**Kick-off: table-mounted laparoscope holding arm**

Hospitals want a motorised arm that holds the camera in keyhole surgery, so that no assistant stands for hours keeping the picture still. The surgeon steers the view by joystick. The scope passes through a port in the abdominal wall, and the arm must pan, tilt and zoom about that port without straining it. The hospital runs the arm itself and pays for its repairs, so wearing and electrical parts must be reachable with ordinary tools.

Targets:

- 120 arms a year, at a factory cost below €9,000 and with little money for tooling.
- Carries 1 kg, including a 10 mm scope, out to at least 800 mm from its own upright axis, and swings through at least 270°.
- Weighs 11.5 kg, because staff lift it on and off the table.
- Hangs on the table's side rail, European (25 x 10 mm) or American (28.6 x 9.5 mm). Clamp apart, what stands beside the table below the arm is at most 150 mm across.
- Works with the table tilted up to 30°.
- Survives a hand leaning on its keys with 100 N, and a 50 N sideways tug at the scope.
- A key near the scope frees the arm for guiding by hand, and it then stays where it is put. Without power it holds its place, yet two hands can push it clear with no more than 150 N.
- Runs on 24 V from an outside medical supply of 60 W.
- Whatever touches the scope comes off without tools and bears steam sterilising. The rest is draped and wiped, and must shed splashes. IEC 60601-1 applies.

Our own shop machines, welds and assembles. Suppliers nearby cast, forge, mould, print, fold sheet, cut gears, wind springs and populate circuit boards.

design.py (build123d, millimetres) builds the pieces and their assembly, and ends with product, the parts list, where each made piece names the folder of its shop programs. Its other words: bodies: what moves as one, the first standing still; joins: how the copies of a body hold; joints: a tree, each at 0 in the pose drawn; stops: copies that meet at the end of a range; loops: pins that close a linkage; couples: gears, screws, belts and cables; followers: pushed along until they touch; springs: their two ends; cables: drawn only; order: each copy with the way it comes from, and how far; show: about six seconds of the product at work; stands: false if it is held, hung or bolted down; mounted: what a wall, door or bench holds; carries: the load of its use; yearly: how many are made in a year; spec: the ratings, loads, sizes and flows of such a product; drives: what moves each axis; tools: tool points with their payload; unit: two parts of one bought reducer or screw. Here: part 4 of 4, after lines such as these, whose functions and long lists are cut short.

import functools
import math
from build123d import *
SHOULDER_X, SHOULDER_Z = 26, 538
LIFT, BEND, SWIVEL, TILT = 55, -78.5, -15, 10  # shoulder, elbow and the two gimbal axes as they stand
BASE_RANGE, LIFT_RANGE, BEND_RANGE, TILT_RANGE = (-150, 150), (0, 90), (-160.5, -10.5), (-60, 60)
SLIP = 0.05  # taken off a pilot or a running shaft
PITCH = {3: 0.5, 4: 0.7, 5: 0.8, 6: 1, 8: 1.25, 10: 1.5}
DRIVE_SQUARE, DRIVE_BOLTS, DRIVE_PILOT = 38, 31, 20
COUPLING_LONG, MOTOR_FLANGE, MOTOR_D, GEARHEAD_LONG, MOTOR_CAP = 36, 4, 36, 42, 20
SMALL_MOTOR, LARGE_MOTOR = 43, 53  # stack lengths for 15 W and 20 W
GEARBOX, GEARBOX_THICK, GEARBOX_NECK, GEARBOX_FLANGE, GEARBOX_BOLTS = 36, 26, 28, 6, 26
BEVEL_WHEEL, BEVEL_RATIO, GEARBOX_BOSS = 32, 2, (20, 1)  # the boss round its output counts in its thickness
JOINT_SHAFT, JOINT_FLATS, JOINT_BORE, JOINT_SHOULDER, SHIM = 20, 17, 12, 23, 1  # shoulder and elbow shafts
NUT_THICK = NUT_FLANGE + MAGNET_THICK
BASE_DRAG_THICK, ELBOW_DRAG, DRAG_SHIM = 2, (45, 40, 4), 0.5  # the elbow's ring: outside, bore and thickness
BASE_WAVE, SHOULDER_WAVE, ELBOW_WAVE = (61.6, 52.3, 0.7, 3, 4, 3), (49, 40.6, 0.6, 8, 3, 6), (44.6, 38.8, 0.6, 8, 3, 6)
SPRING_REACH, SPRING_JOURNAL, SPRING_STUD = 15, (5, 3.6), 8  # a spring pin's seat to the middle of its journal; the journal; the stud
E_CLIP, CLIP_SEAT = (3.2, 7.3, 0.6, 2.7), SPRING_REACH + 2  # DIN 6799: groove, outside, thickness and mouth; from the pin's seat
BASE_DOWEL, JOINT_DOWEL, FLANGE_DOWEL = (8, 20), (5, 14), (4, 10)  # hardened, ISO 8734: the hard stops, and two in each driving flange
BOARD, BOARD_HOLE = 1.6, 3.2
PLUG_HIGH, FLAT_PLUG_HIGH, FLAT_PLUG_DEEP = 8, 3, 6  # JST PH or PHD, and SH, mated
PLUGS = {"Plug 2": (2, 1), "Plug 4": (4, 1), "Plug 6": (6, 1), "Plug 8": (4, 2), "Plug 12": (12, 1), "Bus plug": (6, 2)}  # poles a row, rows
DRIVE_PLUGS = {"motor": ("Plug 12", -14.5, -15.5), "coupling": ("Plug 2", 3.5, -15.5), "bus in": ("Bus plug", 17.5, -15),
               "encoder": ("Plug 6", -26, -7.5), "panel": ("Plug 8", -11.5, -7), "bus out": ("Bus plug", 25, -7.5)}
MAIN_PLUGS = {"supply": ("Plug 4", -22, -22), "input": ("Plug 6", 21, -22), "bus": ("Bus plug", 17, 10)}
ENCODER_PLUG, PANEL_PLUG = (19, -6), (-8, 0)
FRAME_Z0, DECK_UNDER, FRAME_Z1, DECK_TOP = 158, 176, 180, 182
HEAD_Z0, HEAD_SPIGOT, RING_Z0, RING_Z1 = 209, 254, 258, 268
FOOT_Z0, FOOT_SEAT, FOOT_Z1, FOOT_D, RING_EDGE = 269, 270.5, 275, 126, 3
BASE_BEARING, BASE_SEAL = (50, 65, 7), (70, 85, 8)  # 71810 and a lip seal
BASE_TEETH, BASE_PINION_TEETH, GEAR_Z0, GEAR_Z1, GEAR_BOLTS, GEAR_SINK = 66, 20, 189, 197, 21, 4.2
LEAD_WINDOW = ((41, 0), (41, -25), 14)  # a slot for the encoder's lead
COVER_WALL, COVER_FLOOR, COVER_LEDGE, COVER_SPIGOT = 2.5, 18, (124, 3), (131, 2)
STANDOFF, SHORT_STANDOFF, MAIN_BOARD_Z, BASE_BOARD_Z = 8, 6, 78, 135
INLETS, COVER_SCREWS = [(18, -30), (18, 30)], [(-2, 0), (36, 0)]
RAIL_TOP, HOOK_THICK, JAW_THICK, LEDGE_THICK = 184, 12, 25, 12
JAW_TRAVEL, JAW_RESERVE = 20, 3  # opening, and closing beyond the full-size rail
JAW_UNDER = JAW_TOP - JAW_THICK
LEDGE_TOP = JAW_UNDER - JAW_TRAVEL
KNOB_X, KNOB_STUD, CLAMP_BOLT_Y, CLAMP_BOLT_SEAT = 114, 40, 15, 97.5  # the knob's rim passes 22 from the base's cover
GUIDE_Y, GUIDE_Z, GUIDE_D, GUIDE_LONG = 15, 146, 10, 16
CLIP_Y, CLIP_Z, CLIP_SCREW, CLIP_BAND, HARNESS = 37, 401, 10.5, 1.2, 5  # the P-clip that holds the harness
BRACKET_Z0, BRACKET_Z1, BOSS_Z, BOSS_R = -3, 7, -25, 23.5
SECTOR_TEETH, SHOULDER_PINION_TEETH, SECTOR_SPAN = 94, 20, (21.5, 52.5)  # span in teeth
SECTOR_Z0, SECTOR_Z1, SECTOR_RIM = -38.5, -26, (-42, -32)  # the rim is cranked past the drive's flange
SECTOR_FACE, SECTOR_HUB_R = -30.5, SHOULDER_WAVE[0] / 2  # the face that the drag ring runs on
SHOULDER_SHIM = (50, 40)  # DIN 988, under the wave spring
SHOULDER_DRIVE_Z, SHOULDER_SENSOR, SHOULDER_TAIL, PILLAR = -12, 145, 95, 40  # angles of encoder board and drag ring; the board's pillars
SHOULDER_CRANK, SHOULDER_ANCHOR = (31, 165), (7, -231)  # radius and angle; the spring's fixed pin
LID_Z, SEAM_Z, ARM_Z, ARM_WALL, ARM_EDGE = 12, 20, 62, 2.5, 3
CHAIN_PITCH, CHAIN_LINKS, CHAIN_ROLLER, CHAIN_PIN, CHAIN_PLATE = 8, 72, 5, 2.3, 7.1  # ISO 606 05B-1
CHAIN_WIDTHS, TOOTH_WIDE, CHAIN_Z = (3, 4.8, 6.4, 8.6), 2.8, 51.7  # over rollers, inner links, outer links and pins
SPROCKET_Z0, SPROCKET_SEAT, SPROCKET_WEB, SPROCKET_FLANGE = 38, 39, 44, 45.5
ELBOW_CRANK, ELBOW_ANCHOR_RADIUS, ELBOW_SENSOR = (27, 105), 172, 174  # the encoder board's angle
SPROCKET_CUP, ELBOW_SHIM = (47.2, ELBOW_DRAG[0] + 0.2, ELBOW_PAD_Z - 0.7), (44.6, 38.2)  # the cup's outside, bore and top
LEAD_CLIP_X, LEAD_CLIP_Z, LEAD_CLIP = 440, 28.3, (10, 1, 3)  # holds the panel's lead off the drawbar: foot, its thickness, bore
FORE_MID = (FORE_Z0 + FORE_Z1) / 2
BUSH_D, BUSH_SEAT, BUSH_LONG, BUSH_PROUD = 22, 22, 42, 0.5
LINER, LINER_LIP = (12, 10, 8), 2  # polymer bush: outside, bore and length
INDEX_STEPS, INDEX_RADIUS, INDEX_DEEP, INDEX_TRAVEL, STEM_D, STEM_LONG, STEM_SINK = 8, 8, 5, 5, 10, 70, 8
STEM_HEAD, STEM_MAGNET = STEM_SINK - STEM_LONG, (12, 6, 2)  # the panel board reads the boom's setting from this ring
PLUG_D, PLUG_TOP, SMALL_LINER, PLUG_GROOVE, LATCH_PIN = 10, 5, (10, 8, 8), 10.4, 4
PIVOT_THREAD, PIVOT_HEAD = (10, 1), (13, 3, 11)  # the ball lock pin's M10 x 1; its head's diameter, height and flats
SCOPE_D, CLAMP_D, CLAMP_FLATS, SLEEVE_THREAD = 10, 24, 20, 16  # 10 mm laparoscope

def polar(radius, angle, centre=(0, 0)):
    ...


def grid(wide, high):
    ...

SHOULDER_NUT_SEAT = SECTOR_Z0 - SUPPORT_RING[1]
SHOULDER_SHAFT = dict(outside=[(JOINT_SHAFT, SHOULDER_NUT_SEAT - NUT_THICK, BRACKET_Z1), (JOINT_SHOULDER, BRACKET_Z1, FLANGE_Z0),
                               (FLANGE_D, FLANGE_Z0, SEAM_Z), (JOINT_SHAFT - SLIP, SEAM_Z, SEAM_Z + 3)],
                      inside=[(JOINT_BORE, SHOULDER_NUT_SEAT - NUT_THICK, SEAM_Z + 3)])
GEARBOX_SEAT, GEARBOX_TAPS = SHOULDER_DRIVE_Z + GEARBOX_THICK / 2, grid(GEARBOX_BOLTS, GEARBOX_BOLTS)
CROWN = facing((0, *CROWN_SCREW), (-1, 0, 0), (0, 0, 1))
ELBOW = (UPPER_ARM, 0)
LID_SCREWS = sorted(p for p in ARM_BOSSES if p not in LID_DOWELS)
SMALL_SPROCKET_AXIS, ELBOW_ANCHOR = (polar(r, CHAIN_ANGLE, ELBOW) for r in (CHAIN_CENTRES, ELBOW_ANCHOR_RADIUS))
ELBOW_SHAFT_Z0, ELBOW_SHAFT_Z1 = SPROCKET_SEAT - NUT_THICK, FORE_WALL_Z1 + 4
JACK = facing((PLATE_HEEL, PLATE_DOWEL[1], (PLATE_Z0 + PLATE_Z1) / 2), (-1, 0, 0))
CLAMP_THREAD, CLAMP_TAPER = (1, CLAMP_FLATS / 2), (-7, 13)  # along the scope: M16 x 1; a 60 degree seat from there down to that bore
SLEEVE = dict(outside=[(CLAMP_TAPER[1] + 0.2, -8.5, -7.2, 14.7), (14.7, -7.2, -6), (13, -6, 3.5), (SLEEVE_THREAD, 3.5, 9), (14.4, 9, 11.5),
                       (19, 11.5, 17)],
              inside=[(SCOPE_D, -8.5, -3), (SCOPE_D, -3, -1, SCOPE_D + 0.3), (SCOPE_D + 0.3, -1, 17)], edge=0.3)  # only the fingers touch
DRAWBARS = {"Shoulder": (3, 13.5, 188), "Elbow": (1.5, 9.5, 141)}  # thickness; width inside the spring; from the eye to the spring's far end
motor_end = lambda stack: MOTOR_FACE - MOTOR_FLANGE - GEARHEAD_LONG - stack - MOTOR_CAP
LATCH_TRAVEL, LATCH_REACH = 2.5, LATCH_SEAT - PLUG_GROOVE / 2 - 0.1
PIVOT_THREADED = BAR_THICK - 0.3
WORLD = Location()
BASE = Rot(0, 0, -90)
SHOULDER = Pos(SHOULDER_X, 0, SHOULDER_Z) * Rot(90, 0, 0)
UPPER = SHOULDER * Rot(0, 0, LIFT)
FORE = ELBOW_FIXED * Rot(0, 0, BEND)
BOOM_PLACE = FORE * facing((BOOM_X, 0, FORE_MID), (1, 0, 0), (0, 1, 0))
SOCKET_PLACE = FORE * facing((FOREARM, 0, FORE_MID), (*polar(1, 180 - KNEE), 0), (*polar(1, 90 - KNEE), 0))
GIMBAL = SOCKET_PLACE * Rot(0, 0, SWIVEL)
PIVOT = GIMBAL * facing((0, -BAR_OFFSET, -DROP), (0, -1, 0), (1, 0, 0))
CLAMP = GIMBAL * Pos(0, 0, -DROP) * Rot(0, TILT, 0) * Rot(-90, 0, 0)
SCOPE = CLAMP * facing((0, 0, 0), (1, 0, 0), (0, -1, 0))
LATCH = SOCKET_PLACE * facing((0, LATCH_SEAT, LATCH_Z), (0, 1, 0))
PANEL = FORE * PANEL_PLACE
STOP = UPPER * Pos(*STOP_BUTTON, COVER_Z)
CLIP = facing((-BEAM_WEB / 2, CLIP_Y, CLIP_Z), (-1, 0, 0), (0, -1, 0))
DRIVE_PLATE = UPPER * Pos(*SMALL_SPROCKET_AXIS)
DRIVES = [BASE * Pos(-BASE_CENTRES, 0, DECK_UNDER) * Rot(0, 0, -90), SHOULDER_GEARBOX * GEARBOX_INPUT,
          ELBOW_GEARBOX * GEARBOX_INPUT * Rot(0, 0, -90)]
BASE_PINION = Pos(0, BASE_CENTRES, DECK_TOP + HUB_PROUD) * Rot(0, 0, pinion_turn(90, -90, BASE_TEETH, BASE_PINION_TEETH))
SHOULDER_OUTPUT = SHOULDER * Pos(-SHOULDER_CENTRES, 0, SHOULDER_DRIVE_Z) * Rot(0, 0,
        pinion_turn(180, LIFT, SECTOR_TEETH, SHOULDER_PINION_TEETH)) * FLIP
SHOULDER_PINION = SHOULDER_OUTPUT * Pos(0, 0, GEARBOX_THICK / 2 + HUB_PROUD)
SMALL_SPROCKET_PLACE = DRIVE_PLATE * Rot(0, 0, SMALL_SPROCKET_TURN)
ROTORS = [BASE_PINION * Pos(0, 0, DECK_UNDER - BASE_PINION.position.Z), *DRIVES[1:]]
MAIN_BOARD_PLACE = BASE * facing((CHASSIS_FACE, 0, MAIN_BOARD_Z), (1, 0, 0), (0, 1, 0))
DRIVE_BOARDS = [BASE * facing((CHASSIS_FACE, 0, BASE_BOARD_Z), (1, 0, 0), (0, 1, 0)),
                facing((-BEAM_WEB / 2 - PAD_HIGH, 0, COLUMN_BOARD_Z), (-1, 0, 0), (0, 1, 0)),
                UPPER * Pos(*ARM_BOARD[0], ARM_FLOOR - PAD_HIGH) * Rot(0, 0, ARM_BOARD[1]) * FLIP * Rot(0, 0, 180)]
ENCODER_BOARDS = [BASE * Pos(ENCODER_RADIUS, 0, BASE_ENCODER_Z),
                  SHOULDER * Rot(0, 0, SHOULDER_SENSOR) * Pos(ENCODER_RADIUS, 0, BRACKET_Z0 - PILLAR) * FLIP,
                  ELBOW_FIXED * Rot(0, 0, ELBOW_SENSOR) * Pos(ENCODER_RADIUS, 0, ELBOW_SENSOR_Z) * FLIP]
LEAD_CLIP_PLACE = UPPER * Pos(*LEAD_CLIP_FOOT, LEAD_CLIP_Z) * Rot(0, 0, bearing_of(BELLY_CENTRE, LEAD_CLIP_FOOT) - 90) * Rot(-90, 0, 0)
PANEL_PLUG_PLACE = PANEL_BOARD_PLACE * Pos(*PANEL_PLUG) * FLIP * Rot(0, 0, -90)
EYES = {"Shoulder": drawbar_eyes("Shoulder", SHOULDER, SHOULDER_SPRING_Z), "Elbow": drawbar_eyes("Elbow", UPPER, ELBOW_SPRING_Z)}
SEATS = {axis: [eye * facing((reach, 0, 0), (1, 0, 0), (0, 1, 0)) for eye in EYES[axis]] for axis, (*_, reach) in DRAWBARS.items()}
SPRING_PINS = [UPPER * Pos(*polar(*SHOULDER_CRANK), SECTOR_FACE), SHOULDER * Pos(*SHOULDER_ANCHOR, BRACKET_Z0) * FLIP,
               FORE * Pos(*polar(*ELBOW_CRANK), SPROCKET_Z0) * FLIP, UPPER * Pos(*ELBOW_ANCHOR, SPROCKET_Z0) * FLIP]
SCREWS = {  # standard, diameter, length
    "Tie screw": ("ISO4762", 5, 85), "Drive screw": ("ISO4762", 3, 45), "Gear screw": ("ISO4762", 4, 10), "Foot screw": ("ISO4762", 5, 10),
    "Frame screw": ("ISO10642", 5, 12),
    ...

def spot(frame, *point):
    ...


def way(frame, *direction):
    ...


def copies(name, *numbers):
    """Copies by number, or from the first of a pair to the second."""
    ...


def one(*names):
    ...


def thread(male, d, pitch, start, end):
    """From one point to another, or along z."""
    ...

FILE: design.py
def bought(name, material, finish, grams=None, *threads):
    return {"bought": name, "material": material, "finish": finish, **({"grams": grams} if grams else {}),
            **({"threads": list(threads)} if threads else {})}


def put(what, frame=None, direction=(0, 0, 1), travel=30, **more):
    return {"put": what, **({"from": way(frame, *direction), "travel": travel} if frame else {}), **more}


def group(name, *steps):
    return {"group": name, "steps": list(steps)}


ALUMINIUM, STAINLESS, GEAR_STEEL, PRINTED = "aluminium 6061-T6", "stainless steel 316", "alloy steel 42CrMo4", "PA12"
LAMINATE = "phenolic laminate"
BRIGHT, BLACK, CARBON, WHITE = "aluminium", "black paint", "#1c1c1f paint", "white paint"
MADE = {
    "Bearing head": (ALUMINIUM, BRIGHT),
    "Collar": (ALUMINIUM, BLACK),
    "Base shaft": (GEAR_STEEL, "blackened steel"),
    "Base gear": (GEAR_STEEL, "blackened steel"),
    "Base pinion": (GEAR_STEEL, "blackened steel"),
    "Base frame": (ALUMINIUM, BLACK),
    "Base cover": (ALUMINIUM, BLACK),
    "Base floor": ("aluminium 5052-H32", BLACK),
    "Board chassis": ("aluminium 5052-H32", BRIGHT),
    "Clamp body": (STAINLESS, "stainless steel"),
    "Clamp jaw": (STAINLESS, "stainless steel"),
    "Column foot": (ALUMINIUM, BRIGHT),
    "Column frame": (ALUMINIUM, BLACK),
    "Shoulder bracket": (ALUMINIUM, BRIGHT),
    "Shoulder shaft": (GEAR_STEEL, "blackened steel"),
    "Sector gear": (GEAR_STEEL, "blackened steel"),
    "Shoulder pinion": (GEAR_STEEL, "blackened steel"),
    "Spring pin": (GEAR_STEEL, "blackened steel"),
    "Magnet nut": ("stainless steel 303", "stainless steel"),
    "Drag ring": (LAMINATE, "#6b4a2b plastic"),
    "Base drag ring": (LAMINATE, "#6b4a2b plastic"),
    "Column front shell": (PRINTED, WHITE),
    "Column back shell": (PRINTED, WHITE),
    "Upper arm": (ALUMINIUM, CARBON),
    "Upper arm lid": (ALUMINIUM, CARBON),
    "Hub lid": (ALUMINIUM, CARBON),
    "Shoulder cover": (PRINTED, WHITE),
    "Elbow housing": (ALUMINIUM, BLACK),
    "Elbow shaft": (GEAR_STEEL, "blackened steel"),
    "Elbow sprocket": ("aluminium 7075-T6", BRIGHT),
    "Small sprocket": (GEAR_STEEL, "blackened steel"),
    "Drive plate": (ALUMINIUM, BRIGHT),
    "Forearm": (ALUMINIUM, CARBON),
    "Forearm cover": (PRINTED, WHITE),
    "Panel bezel": (PRINTED, BLACK),
    "Panel membrane": ("PET", "#55585c plastic"),
    "Index bush": (STAINLESS, "stainless steel"),
    "Boom": (STAINLESS, "stainless steel"),
    "Socket": (STAINLESS, "stainless steel"),
    "Joint plug": (STAINLESS, "stainless steel"),
    "Plug sleeve": (STAINLESS, "stainless steel"),
    "Plug cap": (STAINLESS, "stainless steel"),
    "Gimbal bar": (STAINLESS, "stainless steel"),
    "Stop pin": (STAINLESS, "stainless steel"),
    "Probe tip": (STAINLESS, "stainless steel"),
    "Scope clamp": (STAINLESS, "stainless steel"),
    "Tension sleeve": ("PPSU", "#c9a468 plastic"),
    "Shoulder spring": ("spring steel", "steel"),
    "Elbow spring": ("spring steel", "steel"),
    "Boom spring": ("stainless steel 304", "steel"),
    **{f"{name} board": ("FR4", "green plastic") for name in ("Main", "Drive", "Encoder", "Panel")},
    **{f"{axis} {name}": ("structural steel S355", "blackened steel") for axis in DRAWBARS for name in ("drawbar", "spring seat")},
    "Elbow drag ring": (LAMINATE, "#6b4a2b plastic"),
    "Key guard": (PRINTED, BLACK),
    "Wiper": ("foam", "black rubber")}
PLANNED_THREADS = {
    "Base shaft": [thread(True, BASE_BEARING[0], 1.5, GEAR_Z1, HEAD_Z0 + 1.5)],
    "Shoulder shaft": [thread(True, JOINT_SHAFT, 1, SHOULDER_SHAFT["outside"][0][1], SHOULDER_NUT_SEAT + 2)],
    "Elbow shaft": [thread(True, JOINT_SHAFT, 1, ELBOW_SHAFT_Z0, SPROCKET_SEAT + 2)],
    "Magnet nut": [thread(False, JOINT_SHAFT, 1, 0, -NUT_THICK)],
    "Spring pin": [thread(True, 6, PITCH[6], -2, -SPRING_STUD)],
    "Sector gear": [thread(False, 6, PITCH[6], (*polar(*SHOULDER_CRANK), SECTOR_FACE), (*polar(*SHOULDER_CRANK), SECTOR_Z0))],
    "Shoulder bracket": [thread(False, 6, PITCH[6], (*SHOULDER_ANCHOR, BRACKET_Z0), (*SHOULDER_ANCHOR, BRACKET_Z1))],
    "Elbow sprocket": [thread(False, 6, PITCH[6], (*polar(*ELBOW_CRANK), SPROCKET_Z0), (*polar(*ELBOW_CRANK), SPROCKET_FLANGE))],
    "Upper arm": [thread(False, 6, PITCH[6], (*ELBOW_ANCHOR, SPROCKET_Z0), (*ELBOW_ANCHOR, SPROCKET_Z0 + SPRING_STUD + 2))],
    "Scope clamp": [thread(False, SLEEVE_THREAD, 1, (CLAMP_THREAD[1], 0, 0), (CLAMP_THREAD[0], 0, 0))],
    "Tension sleeve": [thread(True, SLEEVE_THREAD, 1, *SLEEVE["outside"][3][1:])]}

gearmotor = lambda watts, ratio: (f"brushless planetary gear motor 36 mm, 24 V {watts} W at 2500 rpm, {ratio}:1, low backlash, "
                                  "with encoder and holding brake")
COUPLING = "spring-applied tooth coupling 24 V 5 W, with slip hub adjustable from 5 to 14 N m, 38 square, keyed shaft"
BEVEL_GEARBOX = "bevel gearbox 2:1, 36 mm, 6 N m continuous, 15 N m peak, keyed shaft"
LINER_NAME = "plain bush {1} x {0} x {2}, high-temperature polymer, runs dry"
BASE_BEARING_NAME = "angular contact ball bearing 71810, 50 x 65 x 7"
SHOULDER_BEARING_NAME = "deep groove ball bearing 6904-2RS, 20 x 37 x 9"
STOP_NAME = "short-body emergency stop switch, 16 mm hole, 30 mm mushroom, 2 NC, 24 V 2 A"
LATCH_NAME = "miniature index plunger M8x0.75, pin 4, stainless"
PIVOT_NAME = "screw-in ball lock pin 8 x 15, M10x1, short tip, low head, stainless"
STRIP_NAME = "closed-cell sponge strip 1.5 x 2.5, self-adhesive, cut to length"
BOUGHT = {
    **{name: {"bought": f"{kind} {'M' * (kind != 'TAPPING')}{d}x{long}",
              "material": "stainless steel 316", "finish": "black stainless steel" if name == "Shell screw" else "stainless steel"}
       for name, (kind, d, long) in SCREWS.items()},
    "Base bearing outer": bought(BASE_BEARING_NAME, "bearing steel 100Cr6", "steel", 32),
    "Base bearing inner": bought(BASE_BEARING_NAME, "bearing steel 100Cr6", "steel", 19),
    "Shoulder bearing outer": bought(SHOULDER_BEARING_NAME, "bearing steel 100Cr6", "steel", 26),
    "Shoulder bearing inner": bought(SHOULDER_BEARING_NAME, "bearing steel 100Cr6", "steel", 11),
    "Elbow bearing outer": {"bought": "BEARING 6804"}, "Elbow bearing inner": {"bought": "BEARING 6804"},
    "Lip seal": bought("shaft seal 70 x 85 x 8, NBR", "rubber NBR", "black rubber", 22),
    "Base locknut": bought("thin slotted round locknut M50x1.5, 64 x 10, with locking insert", "steel C45", "blackened steel", 90,
                           thread(False, BASE_BEARING[0], 1.5, 0, -10)),
    "Support ring": bought("support ring 20 x 28 x 2, DIN 988", "steel C45", "steel"),
    **{name: {**bought("nested wave spring {} x {}, strip {}, {} turns, {} waves, at height {} ".format(*size) + f"{newtons} N, free height {free}",
                       "spring steel", "steel", grams), "flexible": True}
       for name, size, free, newtons, grams in (("Base wave spring", BASE_WAVE, 5, 820, 14), ("Wave spring", SHOULDER_WAVE, 8.8, 1140, 22),
                                                ("Elbow wave spring", ELBOW_WAVE, 8.5, 830, 14))},
    **{name: bought(f"shim ring {bore} x {outside} x {DRAG_SHIM}, chosen from 0.1 to 1", "steel C45", "steel")
       for name, (outside, bore) in (("Drag shim", SHOULDER_SHIM), ("Elbow drag shim", ELBOW_SHIM))},
    **{f"{name} seal": bought(STRIP_NAME, "foam", "black rubber" if name == "Lid" else "white rubber") for name in ("Crown", "Ledge", "Stripe", "Lid")},
    "Pillar": bought(f"male-female hexagon standoff M3 x {PILLAR} + 6, 5.5 across flats, brass", "brass C360", "brass", 8.9,
                     thread(True, 3, PITCH[3], 0, -6), thread(False, 3, PITCH[3], PILLAR, PILLAR - 6)),
    "Shim ring": bought("shim ring 20 x 23 x 1", "steel C45", "steel"),
    "Bearing spacer": bought("spacer sleeve 20 x 23 x 14, ground", "steel C45", "steel"),
    "Base spacer": bought("spacer sleeve 50 x 54 x 34, ground to the bearings' preload", "steel C45", "steel"),
    "Stop sleeve": bought("spacer sleeve 10.1 x 12.5 x 15", "stainless steel 304", "stainless steel"),
    "Ring magnet": bought("ring magnet 38 x 26 x 6, diametrically magnetised", "neodymium", "nickel", 27),
    "Stem magnet": bought("ring magnet 12 x 6 x 2, diametrically magnetised", "neodymium", "nickel", 1.3),
    "Short standoff": {"bought": f"STANDOFF M3x{SHORT_STANDOFF}"},
    "Standoff": {"bought": f"STANDOFF M3x{STANDOFF}"}, "Clinch nut": {"bought": "CLINCH M4"}, "Insert": {"bought": "INSERT M3x6"},
    "Dowel": {"bought": "ISO2338 3x10"}, "E-clip": {"bought": f"DIN6799 {E_CLIP[0]}"},
    **{name: bought(f"hardened dowel pin {d} m6 x {long}, steel, ISO 8734", "hardened steel, 60 HRC", "ground steel", grams)
       for name, (d, long), grams in (("Base stop dowel", BASE_DOWEL, 7.9), ("Stop dowel", JOINT_DOWEL, 2.5), ("Shoulder dowel", JOINT_DOWEL, 2.5),
                                      ("Flange dowel", FLANGE_DOWEL, 1))},
    "Grommet": {**bought("rubber grommet for a 16 mm hole, 16 x 12, 2 mm panel", "rubber", "black rubber", 1.5), "flexible": True},
    "Foot grommet": {**bought("rubber grommet for a 20 mm hole, 20 x 14, 4.5 mm panel", "rubber", "black rubber", 2.5), "flexible": True},
    "Lead clip": {**bought("self-adhesive nylon cable clip 3 mm, foot 10 x 10", "PA6", "black plastic", 0.2), "flexible": True},
    "Harness clip": {**bought("nylon P-clip 5 mm, 10 wide, M4, black", "PA6", "black plastic", 0.6), "flexible": True},
    **{name: bought(f"circular connector M12 A, {pins} pins, panel, front mount, {rating}", "brass C360", "nickel", 21,
                    thread(True, 16, 1.5, 0, -15)) for name, pins, rating in (("Supply socket", 4, "250 V, 4 A"), ("Input socket", 8, "30 V, 2 A"))},
    "Inlet nut": bought("panel nut M16x1.5", "brass C360", "nickel", 3, thread(False, 16, 1.5, 0, 3)),
    **{name: bought(f"shoulder screw 10 x {long}, M8, ISO 7379, stainless", "stainless steel 304", "stainless steel", grams,
                    thread(True, 8, PITCH[8], 0, -13)) for name, long, grams in (("Guide screw", GUIDE_LONG, 24), ("Boom stem", STEM_LONG, 57))},
    "Star knob": bought("star knob 50, M10x40 stud, DIN 6336, stainless stud", "PA6", "black plastic", 70,
                        thread(True, 10, PITCH[10], 0, KNOB_STUD)),
    "Base gearmotor": bought(gearmotor(15, 150), "steel C45", "blackened steel", 410),
    "Base gearmotor shaft": bought(gearmotor(15, 150), "steel C45", "steel", 12),
    "Gearmotor": bought(gearmotor(15, 100), "steel C45", "blackened steel", 410),
    "Gearmotor shaft": bought(gearmotor(15, 100), "steel C45", "steel", 12),
    "Shoulder gearmotor": bought(gearmotor(20, 70), "steel C45", "blackened steel", 460),
    "Shoulder gearmotor shaft": bought(gearmotor(20, 70), "steel C45", "steel", 12),
    "Coupling housing": bought(COUPLING, "steel C45", "zinc steel", 110), "Coupling rotor": bought(COUPLING, "steel C45", "steel", 70),
    "Coupling long rotor": bought(COUPLING, "steel C45", "steel", 76),
    "Gearbox case": bought(BEVEL_GEARBOX, ALUMINIUM, BRIGHT, 130,
                           *(thread(False, 3, PITCH[3], (-GEARBOX_NECK, y, z), (GEARBOX_FLANGE - GEARBOX_NECK, y, z))
                             for y, z in grid(DRIVE_BOLTS, DRIVE_BOLTS)),
                           *(thread(False, 4, PITCH[4], (x, y, -GEARBOX_THICK / 2), (x, y, 8.5 - GEARBOX_THICK / 2))
                             for x, y in GEARBOX_TAPS)),
    **{f"Gearbox {part}": bought(BEVEL_GEARBOX, "case-hardening steel 16MnCr5", "steel", grams)
       for part, grams in (("input", 13), ("long output", 46), ("short output", 42))},
    "Chain": bought(f"roller chain 05B-1, simplex, {CHAIN_LINKS} pitches, sintered bushes, needs no oiling", "steel C45", "steel", 103),
    "Stop button body": bought(STOP_NAME, "PA6", "#c0181c plastic", 12, thread(True, 16, 1, 0, -10)),
    "Stop button head": bought(STOP_NAME, "PA6", "#c0181c plastic", 6),
    "Stop button nut": bought("panel nut M16x1", "PA6", "black plastic", 1, thread(False, 16, 1, 0, 3.5)),
    **{name: bought(LINER_NAME.format(*size), "PPSU", "#c9a468 plastic")
       for name, size in (("Boom bush", LINER), ("Plug bush", LINER), ("Small plug bush", SMALL_LINER))},
    "Stop buffer": bought("silicone sleeve 6 x 9 x 6.5, 70 Shore A, bears steam", "silicone", "grey rubber", 0.3),
    "Pivot bush": bought("flanged plain bush 8 x 10 x 7.5, flange 15, high-temperature polymer, runs dry", "PPSU", "#c9a468 plastic"),
    "Latch body": bought(LATCH_NAME, "stainless steel 303", "stainless steel", 3, thread(True, 8, 0.75, 0, -3)),
    "Latch pin": bought(LATCH_NAME, "stainless steel 303", "stainless steel", 4),
    "Pivot pin": bought(PIVOT_NAME, "stainless steel 304", "stainless steel", 9, thread(True, *PIVOT_THREAD, 0, -PIVOT_THREADED)),
    "Pivot button": bought(PIVOT_NAME, "stainless steel 303", "#9db4d6 paint", 2),
    "Pivot ball": bought(PIVOT_NAME, "stainless steel 420", "stainless steel"),

    **{name: bought(f"JST {'PH' if rows == 1 else 'PHD'} plug and socket, {poles * rows} poles, keyed, {1 + rows} A", "PA6", "white plastic",
                    poles * rows / 8) for name, (poles, rows) in PLUGS.items()},
    "Flat plug": bought("JST SH plug and socket, 6 poles, keyed, 1 A", "PA6", "white plastic", 0.3),
    "Lit key": bought("tact switch 6 x 6, 5 high, 0.25 travel, 12 V 50 mA", "PA6", "black plastic", 0.3),
    "Table rail": {**bought("operating table side rail 25 x 10", "stainless steel 304", "stainless steel"), "prop": True},
    "Laparoscope": {**bought("video laparoscope 10 mm, 330 long", "stainless steel 304", "stainless steel", 430), "prop": True}}

# Board by board, the sockets are numbered as plugs() gives them.
DRIVE_SOCKETS = [[f"Plug {poles}-{k}" for poles in (2, 6, 8, 12)] + copies("Bus plug", (2 * k - 1, 2 * k)) for k in (1, 2, 3)]
MAIN_SOCKETS = ["Plug 4-1", "Plug 6-4", "Bus plug-7"]
BODIES = {
    "base": one("Base frame"),
    "base rotor": one("Base pinion", "Set screw", "Coupling long rotor", "Base gearmotor shaft"),
    "knob": one("Star knob"),
    "jaw": one("Clamp jaw") + copies("Guide screw", (1, 2)),
    "column": one("Base shaft", "Base spacer", "Base locknut", "Base gear", "Ring magnet", "Harness clip", "Column foot", "Column frame",
                  "Column front shell", "Column back shell", "Shoulder bracket", "Shoulder spring", "Shoulder gearmotor", "Gearbox case",
                  "Drag ring", "Wave spring", "Drag shim", "Foot grommet", "Crown seal", "Ledge seal")
    + [c for name, numbers in {"Base bearing inner": (1, 2), "Shoulder bearing outer": (1, 2), "Gear screw": (1, 4), "Foot screw": (1, 4),
                               "Frame screw": (1, 4), "Bracket screw": (1, 4), "Shell screw": (1, 9), "Plate screw": 5,
                               "Flange dowel": (1, 2), "Stripe seal": (1, 4), "Insert": 5,
                               "Gearbox screw": (1, 4), "Drive screw": (5, 8), "Coupling housing": 2, "Spring pin": 2, "Drive board": 2,
                               "Encoder board": 2, "Flat plug": 2, "Pillar": (1, 2), "Stop dowel": 3, "E-clip": 2}.items()
       for c in copies(name, numbers)]
    + copies("Board screw", (9, 12), (19, 20)) + DRIVE_SOCKETS[1],
    "shoulder pinion": one("Shoulder pinion", "Gearbox long output") + copies("Set screw", 2),
    "shoulder rotor": one("Gearbox input", "Shoulder gearmotor shaft", "Coupling rotor"),
    "upper arm": one("Shoulder shaft", "Sector gear", "Shim ring", "Support ring", "Magnet nut", "Bearing spacer", "Spring pin", "Upper arm",
                     "Upper arm lid", "Shoulder cover", "Stop button body", "Stop button nut", "Drive plate", "Jack screw", "Chain",
                     "Hub lid", "Elbow housing", "Elbow spring", "Gearmotor", "Elbow drag ring", "Elbow wave spring", "Elbow drag shim",
                     "Lid seal", "Wiper", "Lead clip")
    + [c for name, numbers in {"Shoulder bearing inner": (1, 2), "Elbow bearing outer": (1, 2), "Ring magnet": 2,
                               "Spring pin": 4, "Dowel": (1, 2), "Shoulder dowel": (1, 2), "Coupling housing": 3, "Gearbox case": 2,
                               "Drive board": 3, "Encoder board": 3, "Flat plug": 3, "Drive screw": (9, 12), "Slot screw": (1, 3),
                               "Gearbox screw": (5, 8), "Arm screw": (1, 4), "Lid screw": (1, len(LID_SCREWS)),
                               "Housing screw": (1, 4), "Cover screw": (1, 2), "Insert": (1, 2)}.items()
       for c in copies(name, numbers)]
    + copies("Stop dowel", 1, 2, 4) + copies("E-clip", 1, 4) + copies("Board screw", (13, 16), (21, 22)) + DRIVE_SOCKETS[2],
    **{f"{axis.lower()} {end} bar": copies(f"{axis} drawbar", k) + copies(f"{axis} spring seat", k)
       for axis in DRAWBARS for k, end in ((1, "crank"), (2, "anchor"))},
    "stop button": one("Stop button head"),
    "small sprocket": one("Small sprocket", "Gearbox short output") + copies("Set screw", 3),
    "elbow rotor": copies("Gearbox input", 2) + one("Gearmotor shaft") + copies("Coupling rotor", 2),
    "forearm": one("Elbow shaft", "Elbow sprocket", "Forearm", "Forearm cover", "Panel bezel", "Panel membrane", "Panel board", "Index bush",
                   "Bush screw", "Key guard")
    + [c for name, numbers in {"Elbow bearing inner": (1, 2), "Ring magnet": 3, "Shim ring": 2, "Magnet nut": 2, "Bearing spacer": 2,
                               "Spring pin": 3, "Flat plug": 4, "Lit key": (1, 3), "Forearm screw": (1, 4), "Insert": (3, 4),
                               "Flange dowel": (3, 4),
                               "Tip screw": (1, 2), "Boom bush": (1, 2), "Cover screw": (3, 4), "Panel screw": (1, 2), "E-clip": 3}.items()
       for c in copies(name, numbers)],
    "boom": one("Boom", "Boom stem", "Stem magnet", "Stop sleeve", "Boom spring", "Socket", "Latch body", "Plug sleeve", "Plug bush",
                "Small plug bush") + copies("Dowel", (3, 4)),
    "latch": one("Latch pin"),
    "gimbal": one("Joint plug", "Plug cap", "Plug screw", "Gimbal bar", "Probe tip", "Stop pin", "Stop buffer", "Pivot pin", "Pivot button")
    + copies("Pivot ball", (1, 2)),
    "scope": one("Scope clamp", "Pivot bush", "Tension sleeve", "Laparoscope")}

JOINS = [
    *([f"{ring}-{k}", seat, "press"] for k in (1, 2)
      for ring, seat in (("Base bearing outer", "Bearing head-1"), ("Shoulder bearing outer", "Shoulder bracket-1"),
                         ("Elbow bearing outer", "Elbow housing-1"), ("Boom bush", "Index bush-1"), ("Short standoff", "Board chassis-1"))),
    ["Base bearing inner-2", "Base shaft-1", "press"],
    *([c, "Board chassis-1", "press"] for c in copies("Standoff", (1, 8)) + copies("Clinch nut", (1, 2))),
    *([c, "Plug sleeve-1", "press"] for c in one("Plug bush", "Small plug bush")),
    *([*pair, "press"] for pair in (("Lip seal-1", "Bearing head-1"), ("Base stop dowel-1", "Bearing head-1"),
                                    ("Stop dowel-1", "Shoulder shaft-1"), ("Stop dowel-2", "Elbow housing-1"),
                                    ("Stop dowel-3", "Shoulder bracket-1"), ("Stop dowel-4", "Upper arm-1"),
                                    ("Dowel-1", "Upper arm-1"), ("Dowel-2", "Upper arm-1"),
                                    ("Dowel-3", "Boom-1"), ("Dowel-4", "Boom-1"), ("Pivot bush-1", "Scope clamp-1"))),
    *([c, seat, "press"] for dowels, seat in ((copies("Flange dowel", 1, 2), "Base shaft-1"), (copies("Shoulder dowel", 1, 2), "Shoulder shaft-1"),
                                              (copies("Flange dowel", 3, 4), "Forearm-1")) for c in dowels),
    # The inserts are melted in hot
    ["Insert-5", "Column front shell-1", "press"],
    *([f"Insert-{k}", "Shoulder cover-1" if k < 3 else "Forearm cover-1", "press"] for k in (1, 2, 3, 4)),
    ["Grommet-1", "Board chassis-1", "snap"], ["Foot grommet-1", "Column foot-1", "snap"],
    *([c, seat, "glue"] for stuck, seat in ((one("Crown seal", "Ledge seal"), "Column back shell-1"), (one("Lid seal", "Wiper"), "Hub lid-1"),
                                            (copies("Stripe seal", (1, 4)), "Column frame-1"), (one("Lead clip"), "Upper arm-1")) for c in stuck),
    # The bezel lies in a bead of silicone, which is cut to change the panel
    *([*pair, "glue"] for pair in (("Ring magnet-1", "Base gear-1"), ("Ring magnet-2", "Magnet nut-1"), ("Ring magnet-3", "Magnet nut-2"),
                                   ("Stem magnet-1", "Boom stem-1"), ("Panel bezel-1", "Forearm-1"),
                                   ("Panel membrane-1", "Panel bezel-1"), ("Key guard-1", "Panel membrane-1"))),
    ["Boom-1", "Socket-1", "weld"],
    *([c, "Gimbal bar-1", "weld"] for c in one("Joint plug", "Probe tip", "Stop pin")),
    *([c, f"Drive board-{k + 1}", "solder"] for k in range(3) for c in DRIVE_SOCKETS[k]),
    *([c, "Main board-1", "solder"] for c in MAIN_SOCKETS),
    *([f"Flat plug-{k}", f"Encoder board-{k}", "solder"] for k in (1, 2, 3)),
    *([c, "Panel board-1", "solder"] for c in copies("Flat plug", 4) + copies("Lit key", (1, 3)))]


def joint(name, kind, on, moves, frame, axis=(0, 0, 1), **more):
    return {"name": name, "type": kind, "on": on, "moves": moves, "at": spot(frame, 0, 0, 0), "axis": way(frame, *axis), **more}


UP, DOWN = (0, 0, 1), (0, 0, -1)
KNOB_TURN = 360 * (JAW_TRAVEL + LEDGE_THICK + 2) / PITCH[10]
JOINTS = [
    joint("base", "hinge", "base", "column", Pos(0, 0, RING_Z1), range=list(BASE_RANGE)),
    joint("shoulder", "hinge", "column", "upper arm", SHOULDER, range=[end - LIFT for end in LIFT_RANGE]),
    joint("elbow", "hinge", "upper arm", "forearm", FORE * Pos(0, 0, ARM_Z), range=[end - BEND for end in BEND_RANGE]),
    joint("boom", "turn-slide", "forearm", "boom", BOOM_PLACE, range={"slide": [0, INDEX_TRAVEL], "turn": [-180, 180]},
          after={"boom.slide": INDEX_TRAVEL}, holds_by=["Dowel-3", "Index bush-1"]),
    # Both gimbal axes are free: the trocar in the abdominal wall carries the scope's tip and sets them
    joint("swivel", "hinge", "boom", "gimbal", SOCKET_PLACE, holds_by="load"),
    joint("tilt", "hinge", "gimbal", "scope", CLAMP, range=[end - TILT for end in TILT_RANGE], holds_by="load"),
    joint("base rotor", "hinge", "base", "base rotor", BASE_PINION),
    joint("shoulder pinion", "hinge", "column", "shoulder pinion", SHOULDER_OUTPUT, DOWN),
    joint("shoulder rotor", "hinge", "column", "shoulder rotor", ROTORS[1]),
    joint("small sprocket", "hinge", "upper arm", "small sprocket", SMALL_SPROCKET_PLACE * Pos(0, 0, CHAIN_Z)),
    joint("elbow rotor", "hinge", "upper arm", "elbow rotor", ROTORS[2]),
    joint("shoulder anchor", "hinge", "column", "shoulder anchor bar", EYES["Shoulder"][1]),
    joint("shoulder balancer", "slide", "shoulder anchor bar", "shoulder crank bar", SEATS["Shoulder"][1]),
    joint("elbow anchor", "hinge", "upper arm", "elbow anchor bar", EYES["Elbow"][1]),
    joint("elbow balancer", "slide", "elbow anchor bar", "elbow crank bar", SEATS["Elbow"][1]),
    joint("knob", "screw", "base", "knob", Pos(KNOB_X, 0, LEDGE_TOP), pitch=PITCH[10], range=[-KNOB_TURN, 0], comes_out=True),
    joint("jaw", "slide", "base", "jaw", Pos(KNOB_X, 0, JAW_UNDER), range=[-JAW_TRAVEL, 0]),
    # The stop button latches and is twisted free; the latch pin and the pivot's button spring back inside their units
    joint("stop button", "slide", "upper arm", "stop button", STOP, range=[-4, 0]),
    joint("latch", "slide", "boom", "latch", LATCH, range=[0, LATCH_TRAVEL])]


def drive_steps(k, rotor, motor, shaft):
    return (put([f"Coupling housing-{k + 1}", rotor], DRIVES[k], DOWN), put([motor, shaft], DRIVES[k], DOWN),
            put(copies("Drive screw", (4 * k + 1, 4 * k + 4)), DRIVES[k], DOWN, 130))


def fitted_board(board, frame, parts):
    return group(board, put([board]), put(parts, frame))


def balancer_steps(axis):
    """Each bar takes its seat; the spring goes on to the first, and the second is pushed through it."""
    bar = lambda k: (put([f"{axis} drawbar-{k + 1}"]), put([f"{axis} spring seat-{k + 1}"], SEATS[axis][k], DOWN, 210))
    return (group(f"{axis.lower()} anchor bar", *bar(1)),
            group(f"{axis.lower()} balancer", *bar(0), put([f"{axis} spring-1"], SEATS[axis][0], DOWN, 210),
                  put([f"@{axis.lower()} anchor bar"], SEATS[axis][0], DOWN, 230)))


def clip_on(k):
    return put([f"E-clip-{k}"], SPRING_PINS[k - 1], (1, 0, 0), 7)


# Screws, magnet nuts, spring pins and the pivot pin go in with medium threadlocker; the balancers are squeezed in a jig on to a setting pin;
#   gears and drawbars get a dry film lubricant; each drag shim is chosen with a torque gauge on the joint, and each slip hub set on one;
#   the chain is threaded round both sprockets open, closed on a free run and drawn tight by the jack screw;
#   the boards are lacquered, lids and white covers bedded in non-setting sealant; the clamp is hooked over the rail
ORDER = [
    *(fitted_board(f"Drive board-{k + 1}", DRIVE_BOARDS[k], DRIVE_SOCKETS[k]) for k in range(3)),
    fitted_board("Main board-1", MAIN_BOARD_PLACE, MAIN_SOCKETS),
    *(fitted_board(f"Encoder board-{k + 1}", ENCODER_BOARDS[k], copies("Flat plug", k + 1)) for k in range(3)),
    group("base shaft", put(one("Base shaft")), put(copies("Flange dowel", 1, 2), WORLD, DOWN)),
    group("bearing head", put(one("Bearing head")), put(one("Base stop dowel"), WORLD),
          put(["Base bearing outer-2", "Base bearing inner-2"], WORLD),
          put(one("Lip seal"), WORLD), put(["@base shaft"], WORLD, UP, 90), put(one("Base spacer"), WORLD, DOWN, 60),
          put(one("Base bearing outer", "Base bearing inner"), WORLD, DOWN), put(one("Base locknut"), WORLD, DOWN),
          put(one("Base gear"), WORLD, DOWN), put(copies("Gear screw", (1, 4)), WORLD, DOWN), put(one("Ring magnet"), WORLD, DOWN)),
    group("chassis", put(one("Board chassis")), put(copies("Standoff", (1, 8)), BASE, (-1, 0, 0)), put(copies("Clinch nut", (1, 2)), WORLD),
          put(copies("Short standoff", (1, 2)), WORLD, DOWN), put(one("Grommet"), WORLD),
          put(["@Main board-1"], BASE, (1, 0, 0), 70), put(["@Drive board-1"], BASE, (1, 0, 0), 70),
          put(copies("Board screw", (1, 8)), BASE, (1, 0, 0), 70),
          put(["@Encoder board-1"], WORLD), put(copies("Board screw", (17, 18)), WORLD)),
    group("shoulder drive", put(one("Gearbox case", "Gearbox input", "Gearbox long output")),
          *drive_steps(1, "Coupling rotor-1", "Shoulder gearmotor-1", "Shoulder gearmotor shaft-1"), put(one("Shoulder pinion"), SHOULDER, DOWN),
          put(["Set screw-2"], SHOULDER_PINION, (0, -1, 0))),
    group("shoulder shaft", put(one("Shoulder shaft")), put(one("Stop dowel"), SHOULDER, DOWN), put(copies("Shoulder dowel", 1, 2), SHOULDER)),
    *balancer_steps("Shoulder"), *balancer_steps("Elbow"),
    group("sector", put(one("Sector gear")), put(one("Spring pin"), SHOULDER), put(["@shoulder balancer"], SHOULDER), clip_on(1)),
    group("shoulder", put(one("Shoulder bracket")), put(["Stop dowel-3"], SHOULDER, DOWN),
          put(["Shoulder bearing outer-2", "Shoulder bearing inner-2"], SHOULDER),
          put(["@shoulder shaft"], SHOULDER, UP, 70), put(one("Bearing spacer"), SHOULDER, DOWN, 50),
          put(one("Shoulder bearing outer", "Shoulder bearing inner"), SHOULDER, DOWN, 40), put(one("Shim ring"), SHOULDER, DOWN),
          put(one("Drag shim"), SHOULDER, DOWN), put(one("Wave spring"), SHOULDER, DOWN), put(one("Drag ring"), SHOULDER, DOWN),
          put(["Spring pin-2"], SHOULDER, DOWN),
          put(["@sector"], SHOULDER, DOWN, 50), clip_on(2),
          put(one("Support ring"), SHOULDER, DOWN), put(one("Magnet nut"), SHOULDER, DOWN), put(["Ring magnet-2"], SHOULDER, DOWN),
          put(copies("Pillar", (1, 2)), SHOULDER, DOWN, 60),
          put(["@Encoder board-2"], ENCODER_BOARDS[1]), put(copies("Board screw", (19, 20)), ENCODER_BOARDS[1])),
    group("column frame", put(one("Column foot")), put(one("Foot grommet"), WORLD), put(one("Column frame"), WORLD),
          put(copies("Frame screw", (1, 4)), WORLD, DOWN),
          put(copies("Stripe seal", 1, 2), WORLD, (1, 0, 0)), put(copies("Stripe seal", 3, 4), WORLD, (-1, 0, 0)),
          put(one("Harness clip"), CLIP), put(["Plate screw-5"], CLIP)),
    group("elbow drive", put(["Gearbox case-2", "Gearbox input-2", "Gearbox short output-1"]),
          *drive_steps(2, "Coupling rotor-2", "Gearmotor-1", "Gearmotor shaft-1"), put(one("Small sprocket"), UPPER),
          put(["Set screw-3"], SMALL_SPROCKET_PLACE, (0, -1, 0)),
          put(one("Drive plate"), UPPER, DOWN), put(copies("Gearbox screw", (5, 8)), UPPER, DOWN)),
    group("elbow sprocket", put(one("Elbow sprocket")), put(["Spring pin-3"], UPPER, DOWN)),
    group("panel", put(one("Panel board")), put(copies("Lit key", (1, 3)), PANEL), put(["Flat plug-4"], PANEL, DOWN),
          put(one("Panel bezel"), PANEL), put(copies("Panel screw", (1, 2)), PANEL, DOWN), put(one("Panel membrane"), PANEL),
          put(one("Key guard"), PANEL)),
    group("back shell", put(one("Column back shell")), put(one("Crown seal", "Ledge seal"), WORLD, (1, 0, 0))),
    group("front shell", put(one("Column front shell")), put(["Insert-5"], CROWN)),
    group("hub lid", put(one("Hub lid")), put(one("Wiper"), UPPER, DOWN), put(one("Lid seal"), UPPER, (1, 0, 0))),
    group("index bush", put(one("Index bush")), put(one("Boom bush"), BOOM_PLACE, UP, 50), put(["Boom bush-2"], BOOM_PLACE)),
    group("boom", put(one("Boom")), put(one("Socket"), BOOM_PLACE), put(copies("Dowel", (3, 4)), BOOM_PLACE, DOWN),
          put(["@index bush"], BOOM_PLACE, DOWN), put(one("Stop sleeve"), BOOM_PLACE, DOWN), put(one("Boom spring"), BOOM_PLACE, DOWN),
          put(one("Boom stem"), BOOM_PLACE, DOWN, 90), put(one("Stem magnet"), BOOM_PLACE, DOWN)),
    group("forearm cover", put(one("Forearm cover")), put(copies("Insert", (3, 4)), FORE, DOWN)),
    group("forearm", put(one("Forearm")), put(copies("Flange dowel", 3, 4), FORE), put(one("Elbow shaft"), FORE, UP, 70),
          put(copies("Forearm screw", (1, 4)), FORE),
          put(["@panel"], PANEL), put(["@boom"], BOOM_PLACE, UP, 80),
          put(one("Bush screw"), FORE, DOWN), put(copies("Tip screw", (1, 2)), FORE), put(["@forearm cover"], FORE),
          put(copies("Cover screw", (3, 4)), FORE, DOWN)),
    group("stop button", put(one("Shoulder cover")), put(copies("Insert", (1, 2)), UPPER, DOWN),
          put(one("Stop button body", "Stop button head"), UPPER), put(one("Stop button nut"), UPPER, DOWN)),
    group("arm", put(one("Upper arm")), put(copies("Dowel", (1, 2)) + ["Stop dowel-4"], UPPER, DOWN), put(["Spring pin-4"], UPPER, DOWN),
          put(one("Elbow housing"), UPPER), put(copies("Housing screw", (1, 4)), UPPER), put(["Stop dowel-2"], UPPER),
          put(["Elbow bearing outer-2", "Elbow bearing inner-2"], UPPER), put(["@forearm"], UPPER, UP, 70),
          put(["Bearing spacer-2"], UPPER, DOWN, 50), put(one("Elbow bearing outer", "Elbow bearing inner"), UPPER, DOWN, 40),
          put(["Shim ring-2"], UPPER, DOWN, 40), put(one("Elbow drag shim"), UPPER, DOWN, 50),
          put(one("Elbow wave spring"), UPPER, DOWN, 50), put(one("Elbow drag ring"), UPPER, DOWN, 50),
          put(["@elbow sprocket"], UPPER, DOWN, 50), put(["Magnet nut-2"], UPPER, DOWN), put(["Ring magnet-3"], UPPER, DOWN),
          put(one("Lead clip"), path=[way(LEAD_CLIP_PLACE, 0, 0, 2), way(UPPER, 0, 0, -20)]),
          put(["@hub lid"], UPPER, DOWN), put(copies("Lid screw", (1, 2)), UPPER, DOWN)),
    group("plug sleeve", put(one("Plug sleeve")), put(one("Plug bush"), GIMBAL, DOWN), put(one("Small plug bush"), GIMBAL)),
    group("universal joint", put(one("Gimbal bar")), put(one("Joint plug"), GIMBAL), put(one("Probe tip", "Stop pin"), PIVOT, DOWN),
          put(one("Pivot pin", "Pivot button") + copies("Pivot ball", 1, 2), PIVOT),
          put(one("Stop buffer"), PIVOT, DOWN), put(["@plug sleeve"], GIMBAL, UP, 40), put(one("Plug cap"), GIMBAL),
          put(one("Plug screw"), GIMBAL)),
    group("scope clamp", put(one("Scope clamp")), put(one("Pivot bush"), CLAMP, DOWN), put(one("Tension sleeve"), SCOPE)),
    put(one("Base frame")), *drive_steps(0, "Coupling long rotor-1", "Base gearmotor-1", "Base gearmotor shaft-1"),
    put(one("Base pinion"), WORLD),
    put(one("Set screw"), BASE_PINION, (0, -1, 0)), put(one("Base wave spring"), WORLD), put(one("Base drag ring"), WORLD),
    put(one("Collar"), WORLD),
    put(["@bearing head"], WORLD, UP, 90), put(copies("Tie screw", (1, 4)), WORLD, DOWN, 160),
    put(one("Clamp body"), WORLD, (1, 0, 0)), put(copies("Clamp screw", (1, 2)), WORLD, (1, 0, 0), 50), put(one("Clamp jaw"), WORLD, (1, 0, 0)),
    put(copies("Guide screw", (1, 2)), WORLD, (-1, 0, 0), 40), put(one("Star knob"), WORLD, DOWN),
    put(["@chassis"], WORLD, DOWN, 170), put(copies("Plate screw", (1, 2)), WORLD, DOWN, 170),
    put(one("Supply socket", "Input socket"), WORLD, DOWN), put(copies("Inlet nut", (1, 2)), WORLD, UP, 20),
    put(one("Base cover"), WORLD, DOWN, 170), put(one("Base floor"), WORLD, DOWN), put(copies("Plate screw", (3, 4)), WORLD, DOWN),
    put(["@column frame"], WORLD), put(copies("Foot screw", (1, 4)), WORLD), put(["@shoulder"], WORLD, UP, 240),
    put(copies("Bracket screw", (1, 4)), WORLD, (-1, 0, 0)),
    put(["@shoulder drive"], WORLD, (-1, 0, 0), 50), put(copies("Gearbox screw", (1, 4)), SHOULDER),
    put(["@Drive board-2"], WORLD, (-1, 0, 0)), put(copies("Board screw", (9, 12)), WORLD, (-1, 0, 0)),
    put(["@arm"], UPPER, UP, 60), put(copies("Arm screw", (1, 4)), UPPER, UP, 60),
    put(["@Drive board-3"], UPPER, DOWN, 50), put(["@Encoder board-3"], UPPER, DOWN),
    put(copies("Board screw", (13, 16), (21, 22)), UPPER, DOWN, 50), put(["@elbow drive"], UPPER, DOWN, 50),
    put(copies("Slot screw", (1, 3)), UPPER, DOWN), put(one("Chain"), in_place="threaded"), put(one("Jack screw"), DRIVE_PLATE * JACK, UP, 12),
    put(["@elbow balancer"], UPPER, DOWN), clip_on(3), clip_on(4),
    put(["@back shell"], WORLD, (-1, 0, 0), 70), put(["@front shell"], WORLD, (1, 0, 0), 70), put(["Shell screw-9"], CROWN, UP, 50),
    put(copies("Shell screw", (1, 2), (5, 6)), WORLD, (0, -1, 0)), put(copies("Shell screw", (3, 4), (7, 8)), WORLD, (0, 1, 0)),
    put(one("Upper arm lid"), UPPER, DOWN, 90), put(copies("Lid screw", (3, len(LID_SCREWS))), UPPER, DOWN),
    put(["@stop button"], UPPER, UP, 60), put(copies("Cover screw", (1, 2)), UPPER, DOWN),
    put(one("Table rail"), WORLD, (0, 1, 0), 140),
    put(["@universal joint"], SOCKET_PLACE, DOWN, 50), put(one("Latch body", "Latch pin"), LATCH),
    put(["@scope clamp"], CLAMP, UP, 30, aside={f"Pivot ball-{k}": way(PIVOT, x, 0, 0) for k, x in ((1, 1), (2, -1))}),
    put(one("Laparoscope"), SCOPE, UP, 340)]
AXES = ("base", "shoulder", "elbow", "swivel", "tilt")
SHOW = [
    *({"move": dict(zip(AXES, angles)), "seconds": seconds} for *angles, seconds in (
        (1, 15, -3, 2, -24, 0.8), (9, 16, -5, 16, -25, 0.4), (17, 15, -7, 29, -22, 0.4), (8, 9, -3, 13, -15, 0.4),
        (-3, 9, -4, -6, -14, 0.4), (-11, 10, -9, -22, -15, 0.5), (-6, 13, -17, -27, -20, 0.6),
        (0, 0, 0, 0, 0, 0.7), (-40, -30, 40, 20, -10, 1.3))),
    {"move": {"boom.slide": INDEX_TRAVEL}, "seconds": 0.2}, {"move": {"boom.turn": 360 / INDEX_STEPS}, "seconds": 0.5},
    {"move": {"boom.slide": 0}, "seconds": 0.2}]


def run(body, frame, *points):
    return [(body, (frame * Pos(*point)).position) for point in points]


def socket_of(body, place, table, name, rise):
    """The mouth of a plug, and the first corner straight above it."""
    _, x, y = table[name]
    return run(body, place, (x, y, BOARD + PLUG_HIGH), (x, y, BOARD + PLUG_HIGH + rise))


def encoder_lead(body, k, reach):
    x, y = ENCODER_PLUG
    return run(body, ENCODER_BOARDS[k], *((x, y - FLAT_PLUG_DEEP / 2 - d, BOARD + FLAT_PLUG_HIGH / 2) for d in (reach, 0)))


def motor_lead(body, k, stack, reach):
    return run(body, DRIVES[k], *((MOTOR_D / 2 + d, 0, motor_end(stack) + MOTOR_CAP / 2) for d in (reach, 0)))


def coupling_lead(body, k, side, reach):
    return run(body, DRIVES[k], *((side * (DRIVE_SQUARE / 2 + d), 0, -26) for d in (reach, 0)))


def cable(d, *runs, finish="black rubber"):
    """From corner to corner, each bent to a radius of 3.1 diameters."""
    corners = sum(runs, [])
    legs = [(b - a).normalized() for (_, a), (_, b) in zip(corners, corners[1:])]
    stations = [(*corners[0], legs[0])]
    for (body, corner), come, go in zip(corners[1:], legs, legs[1:]):
        cut = 3.1 * d * math.tan(math.radians(come.get_angle(go)) / 2)
        stations += [(body, corner - come * cut, come), (body, corner + go * cut, go)] if cut > 1 else [(body, corner, come + go)]
    return {"d": d, "finish": finish,
            "through": [[body, [round(v, 2) for v in point], [round(v, 3) for v in heading.normalized()]]
                        for body, point, heading in stations + [(*corners[-1], legs[-1])]]}


MOTOR_LEAD, SIGNAL_LEAD, PAIR = 4, 3, 2.5
main_socket = lambda name, rise: socket_of("base", MAIN_BOARD_PLACE, MAIN_PLUGS, name, rise)
base_socket, column_socket, arm_socket = (lambda name, rise, body=body, place=place: socket_of(body, place, DRIVE_PLUGS, name, rise)
                                          for body, place in zip(("base", "column", "upper arm"), DRIVE_BOARDS))
# Rails: 24 V, 2.5 A from the outside medical power unit, through the supply socket and the main board's slow 4 A fuse. From it come
#   +24V, 0.15 A, for the 3.3 V converters of the main board and of each drive board;
#   VM, 2.3 A, for motors and holding brakes, through a soft-start switch and the stop relay, so that a stop also shuts the brakes;
#   VC, 0.63 A, for the couplings, through a switch that is on only while both switches of the release key are held and its latch is set.
# The stop button has two NC contacts: one feeds the relay's coil from +24V, the other ties the soft-start switch's driver to the return.
#   Either cuts VM; the controller reads both, and the rails behind them. A stop also clears the latches of VM and VC, so that brakes and
#   couplings shut and stay shut, even under a stuck key; the watchdog clears that of VM only.
# The release key has two lines, one switched to 3.3 V and one to the return, so that no single short works it. Both, held for 0.4 s, set
#   the latch; the first also turns on each drive board's low side switch. No controller is needed for that, but a live one can hold its
#   coupling shut: it does so if its joint runs away, or if the main board's tilt sensor says that the drag ring would not hold it.
# The twelve-core harness (+24V, VM twice, VC, two returns, two stop lines, two release lines, RS-485 pair; 0.34 mm2, 3 A a pole) runs from
#   the main board through drive boards 1, 2 and 3, and ends at the stop button's lead, so that no socket of it stays open.
# Each drive board feeds its gearmotor (three phases, measured in a shunt and cut at 1.2 A; Hall sensors, encoder, brake) by a twelve-core
#   lead, its coupling by a pair, and reads its ring magnet by a six-core lead.
# Drive board 3 also takes the panel, with the release key and the sensor of the boom's setting, by a six-core lead.
#   The input socket takes the joystick, handset or voice unit; its 3.3 V is limited to 50 mA, and each of its lines has a surge diode.
# The harness is loose cores in a braided sleeve, which twist in the hollow shafts; ties hold each lead beside its plug
CABLES = [
    *(cable(MOTOR_LEAD, run("base", BASE, (*inlet, COVER_FLOOR + 19)), main_socket(name, 20)[::-1])
      for inlet, name in zip(INLETS, ("supply", "input"))),
    cable(HARNESS, main_socket("bus", 18), base_socket("bus in", 18)[::-1]),
    cable(MOTOR_LEAD, base_socket("motor", 18), run("base", BASE, (16, -49, 100)), motor_lead("base", 0, SMALL_MOTOR, 27)),
    cable(PAIR, base_socket("coupling", 27), run("base", BASE, (24, 48, 135)), coupling_lead("base", 0, -1, 26)),
    cable(SIGNAL_LEAD, base_socket("encoder", 35), run("base", BASE, (*LEAD_WINDOW[1], 160)), encoder_lead("base", 0, 18)),
    cable(HARNESS, base_socket("bus out", 25), run("base", BASE, (4, 4, 161), (0, 0, DECK_TOP)),
          run("column", WORLD, (0, 0, FOOT_Z1), (-34, 4, 308)), column_socket("bus in", 19)[::-1]),
    cable(MOTOR_LEAD, column_socket("motor", 13), run("column", WORLD, (-38, -30, 342)), motor_lead("column", 1, LARGE_MOTOR, 26)),
    cable(PAIR, column_socket("coupling", 27), run("column", WORLD, (-43, -14, 355), (-31, -20, 400)), coupling_lead("column", 1, 1, 13)),
    cable(SIGNAL_LEAD, column_socket("encoder", 12),
          run("column", WORLD, (-26, -30, 358), (-8.5, -18, 372), (-8.5, 20, 380), (-22, 35, 402), (-26, 38, 440), (-26, 40, 500)),
          encoder_lead("column", 1, 16)),
    cable(HARNESS, column_socket("bus out", 20),
          run("column", WORLD, (-31, 35, 358)), run("column", CLIP, *((0, y, HARNESS / 2 + CLIP_BAND) for y in (-14, 14))),
          run("column", WORLD, (-10, 37, 484), (-8, 49, 503), (8, 54.5, 518), (SHOULDER_X, 56.5, SHOULDER_Z)),
          run("upper arm", UPPER, (0, 0, 47), (40, 11, 47), (68, 8, 28)), arm_socket("bus in", 18)[::-1]),
    cable(MOTOR_LEAD, arm_socket("motor", 16), motor_lead("upper arm", 2, SMALL_MOTOR, 18)),
    cable(PAIR, arm_socket("coupling", 28), run("upper arm", UPPER, (150, 22, 18), (180, 23, 18)), coupling_lead("upper arm", 2, 1, 13)),
    cable(SIGNAL_LEAD, arm_socket("bus out", 23), run("upper arm", UPPER, (125, 29, 22)), run("upper arm", STOP, (0, -5, -46), (0, -5, -18))),
    cable(SIGNAL_LEAD, arm_socket("encoder", 11),
          run("upper arm", UPPER, (168, 22, 35), (215, 14, 40), (262, 12.5, 38), (284, 7, 36), (320, 8, 35), (345, 4, 35), (395, -6, 33.5),
              (415, -15, 33.5)),
          encoder_lead("upper arm", 2, 12)),
    cable(SIGNAL_LEAD, arm_socket("panel", 18),
          run("upper arm", UPPER, (168, 22, 29), (215, 13, 27), (262, 12.5, 30), (284, 7, 30), (320, 8, 29), (345, 4, 28), (395, -6, 27.5)),
          run("upper arm", LEAD_CLIP_PLACE, *((x, 0, LEAD_CLIP[1] + LEAD_CLIP[2] / 2) for x in (-12, 10))),
          run("upper arm", UPPER, (*ELBOW, LEAD_CLIP_Z)),
          run("forearm", FORE, (0, 0, 93.5), (30, 5, 93), (62, 8.5, 84), (105, 7.5, 80), (125, 3, FORE_MID), (143, 4, FORE_MID)),
          run("forearm", PANEL_PLUG_PLACE, *((0, -FLAT_PLUG_DEEP / 2 - d, FLAT_PLUG_HIGH / 2) for d in (7, 0)))),
    {"d": 9, "finish": "#aab2c4 rubber",
     "through": [["scope", spot(SCOPE, 0, 0, 194), way(SCOPE, *UP)], ["scope", spot(SCOPE, -95, 0, 270), way(SCOPE, -1, 0, 0)],
                 ["base", [810, -160, 250], [-0.3, 0, -1]], ["base", [600, -200, 5], [-1, 0, 0]]]}]  # the scope's own cable

product = {
    "name": "Laparoscope holding arm",
    "yearly": 120,
    "pieces": {**{name: {"folder": name.lower().replace(" ", "_"), "material": material, "finish": finish,
                         **({"threads": PLANNED_THREADS[name]} if name in PLANNED_THREADS else {})}
                         for name, (material, finish) in MADE.items()}, **BOUGHT},
    "bodies": BODIES,
    "joins": JOINS,
    "joints": JOINTS,
    "loops": [{"between": [f"{axis.lower()} crank bar", link], "at": spot(EYES[axis][0], 0, 0, SLIP + DRAWBARS[axis][0] / 2),
               "axis": way(SHOULDER, *UP)} for axis, link in (("Shoulder", "upper arm"), ("Elbow", "forearm"))],
    "couples": [
        {"follows": "base rotor", "drive": "base", "ratio": -BASE_TEETH / BASE_PINION_TEETH, "between": one("Base pinion", "Base gear")},
        {"follows": "shoulder pinion", "drive": "shoulder", "ratio": -SECTOR_TEETH / SHOULDER_PINION_TEETH,
         "between": one("Shoulder pinion", "Sector gear")},
        {"follows": "shoulder rotor", "drive": "shoulder pinion", "ratio": -BEVEL_RATIO, "between": one("Gearbox input", "Gearbox long output"),
         "unit": True},
        {"follows": "small sprocket", "drive": "elbow", "between": one("Small sprocket", "Elbow sprocket"), "belt": "Chain-1"},
        {"follows": "elbow rotor", "drive": "small sprocket", "ratio": BEVEL_RATIO, "between": ["Gearbox input-2", "Gearbox short output-1"],
         "unit": True}],
    "followers": [{"joint": "jaw", "between": one("Clamp jaw", "Star knob"), "toward": -1}],
    "stops": [{"joint": "boom.slide", "at": INDEX_TRAVEL, "between": one("Stop sleeve", "Index bush")},
              {"joint": "boom.slide", "at": 0, "between": one("Boom", "Index bush")},
              *({"joint": "tilt", "at": end - TILT, "between": one("Scope clamp", "Stop buffer")} for end in TILT_RANGE),
              {"joint": "jaw", "at": 0, "between": one("Clamp jaw", "Table rail")},
              {"joint": "jaw", "at": -JAW_TRAVEL, "between": one("Clamp jaw", "Clamp body")}],
    "springs": [
        *({"copy": f"{axis} spring-1", "from": [f"{axis.lower()} crank bar", spot(crank, 0, 0, 0)],
           "to": [f"{axis.lower()} anchor bar", spot(anchor, 0, 0, 0)]} for axis, (crank, anchor) in SEATS.items()),
        {"copy": "Boom spring-1", "from": ["boom", spot(BOOM_PLACE, 0, 0, STEM_HEAD)],
         "to": ["forearm", spot(BOOM_PLACE, 0, 0, -BUSH_LONG)]}],
    # The gearheads pass on 75%. The drive boards' current limit sets the peaks; the controller stops at a lower current, which it works
    #   out for pose and tilt. The slip hubs are set to 12 N m at the base and 7 at shoulder and elbow, under the brakes' torque. With the
    #   drag rings the joints hold 47, 73 and 29 N m; beyond that they give, so that two hands push the arm clear without any power
    #   (60 to 135 N at the boom), and the encoders on the joints keep their count.
    "drives": [
        {"joint": "base", "by": one("Base gearmotor", "Base gearmotor shaft"), "rated": 20, "peak": 30, "speed": 15, "brake": True},
        {"joint": "shoulder", "by": one("Shoulder gearmotor", "Shoulder gearmotor shaft"), "rated": 26, "peak": 36, "speed": 15,
         "brake": True},
        {"joint": "elbow", "by": one("Gearmotor", "Gearmotor shaft"), "rated": 10, "peak": 18, "speed": 20, "brake": True}],
    "tools": [{"on": "Scope clamp-1", "at": spot(CLAMP, 0, 0, 0), "payload_kg": 1}],
    "carries": [{"on": ["Scope clamp-1"], "newtons": 10}],
    "cables": CABLES,
    "order": ORDER,
    "show": SHOW,
    "stands": False,
    "mounted": ["Table rail-1"],
    "spec": {"grams": 11500, "volts": 24, "watts": 60,
             "loads": [{"on": "Forearm-1", "newtons": 100, "way": list(DOWN), "at": spot(PANEL, 0, 0, 0)},  # a hand that leans on the panel
                       {"on": "Scope clamp-1", "newtons": 50, "way": [0, 1, 0], "at": spot(CLAMP, 0, 0, 0)}]}}  # a tug at the scope
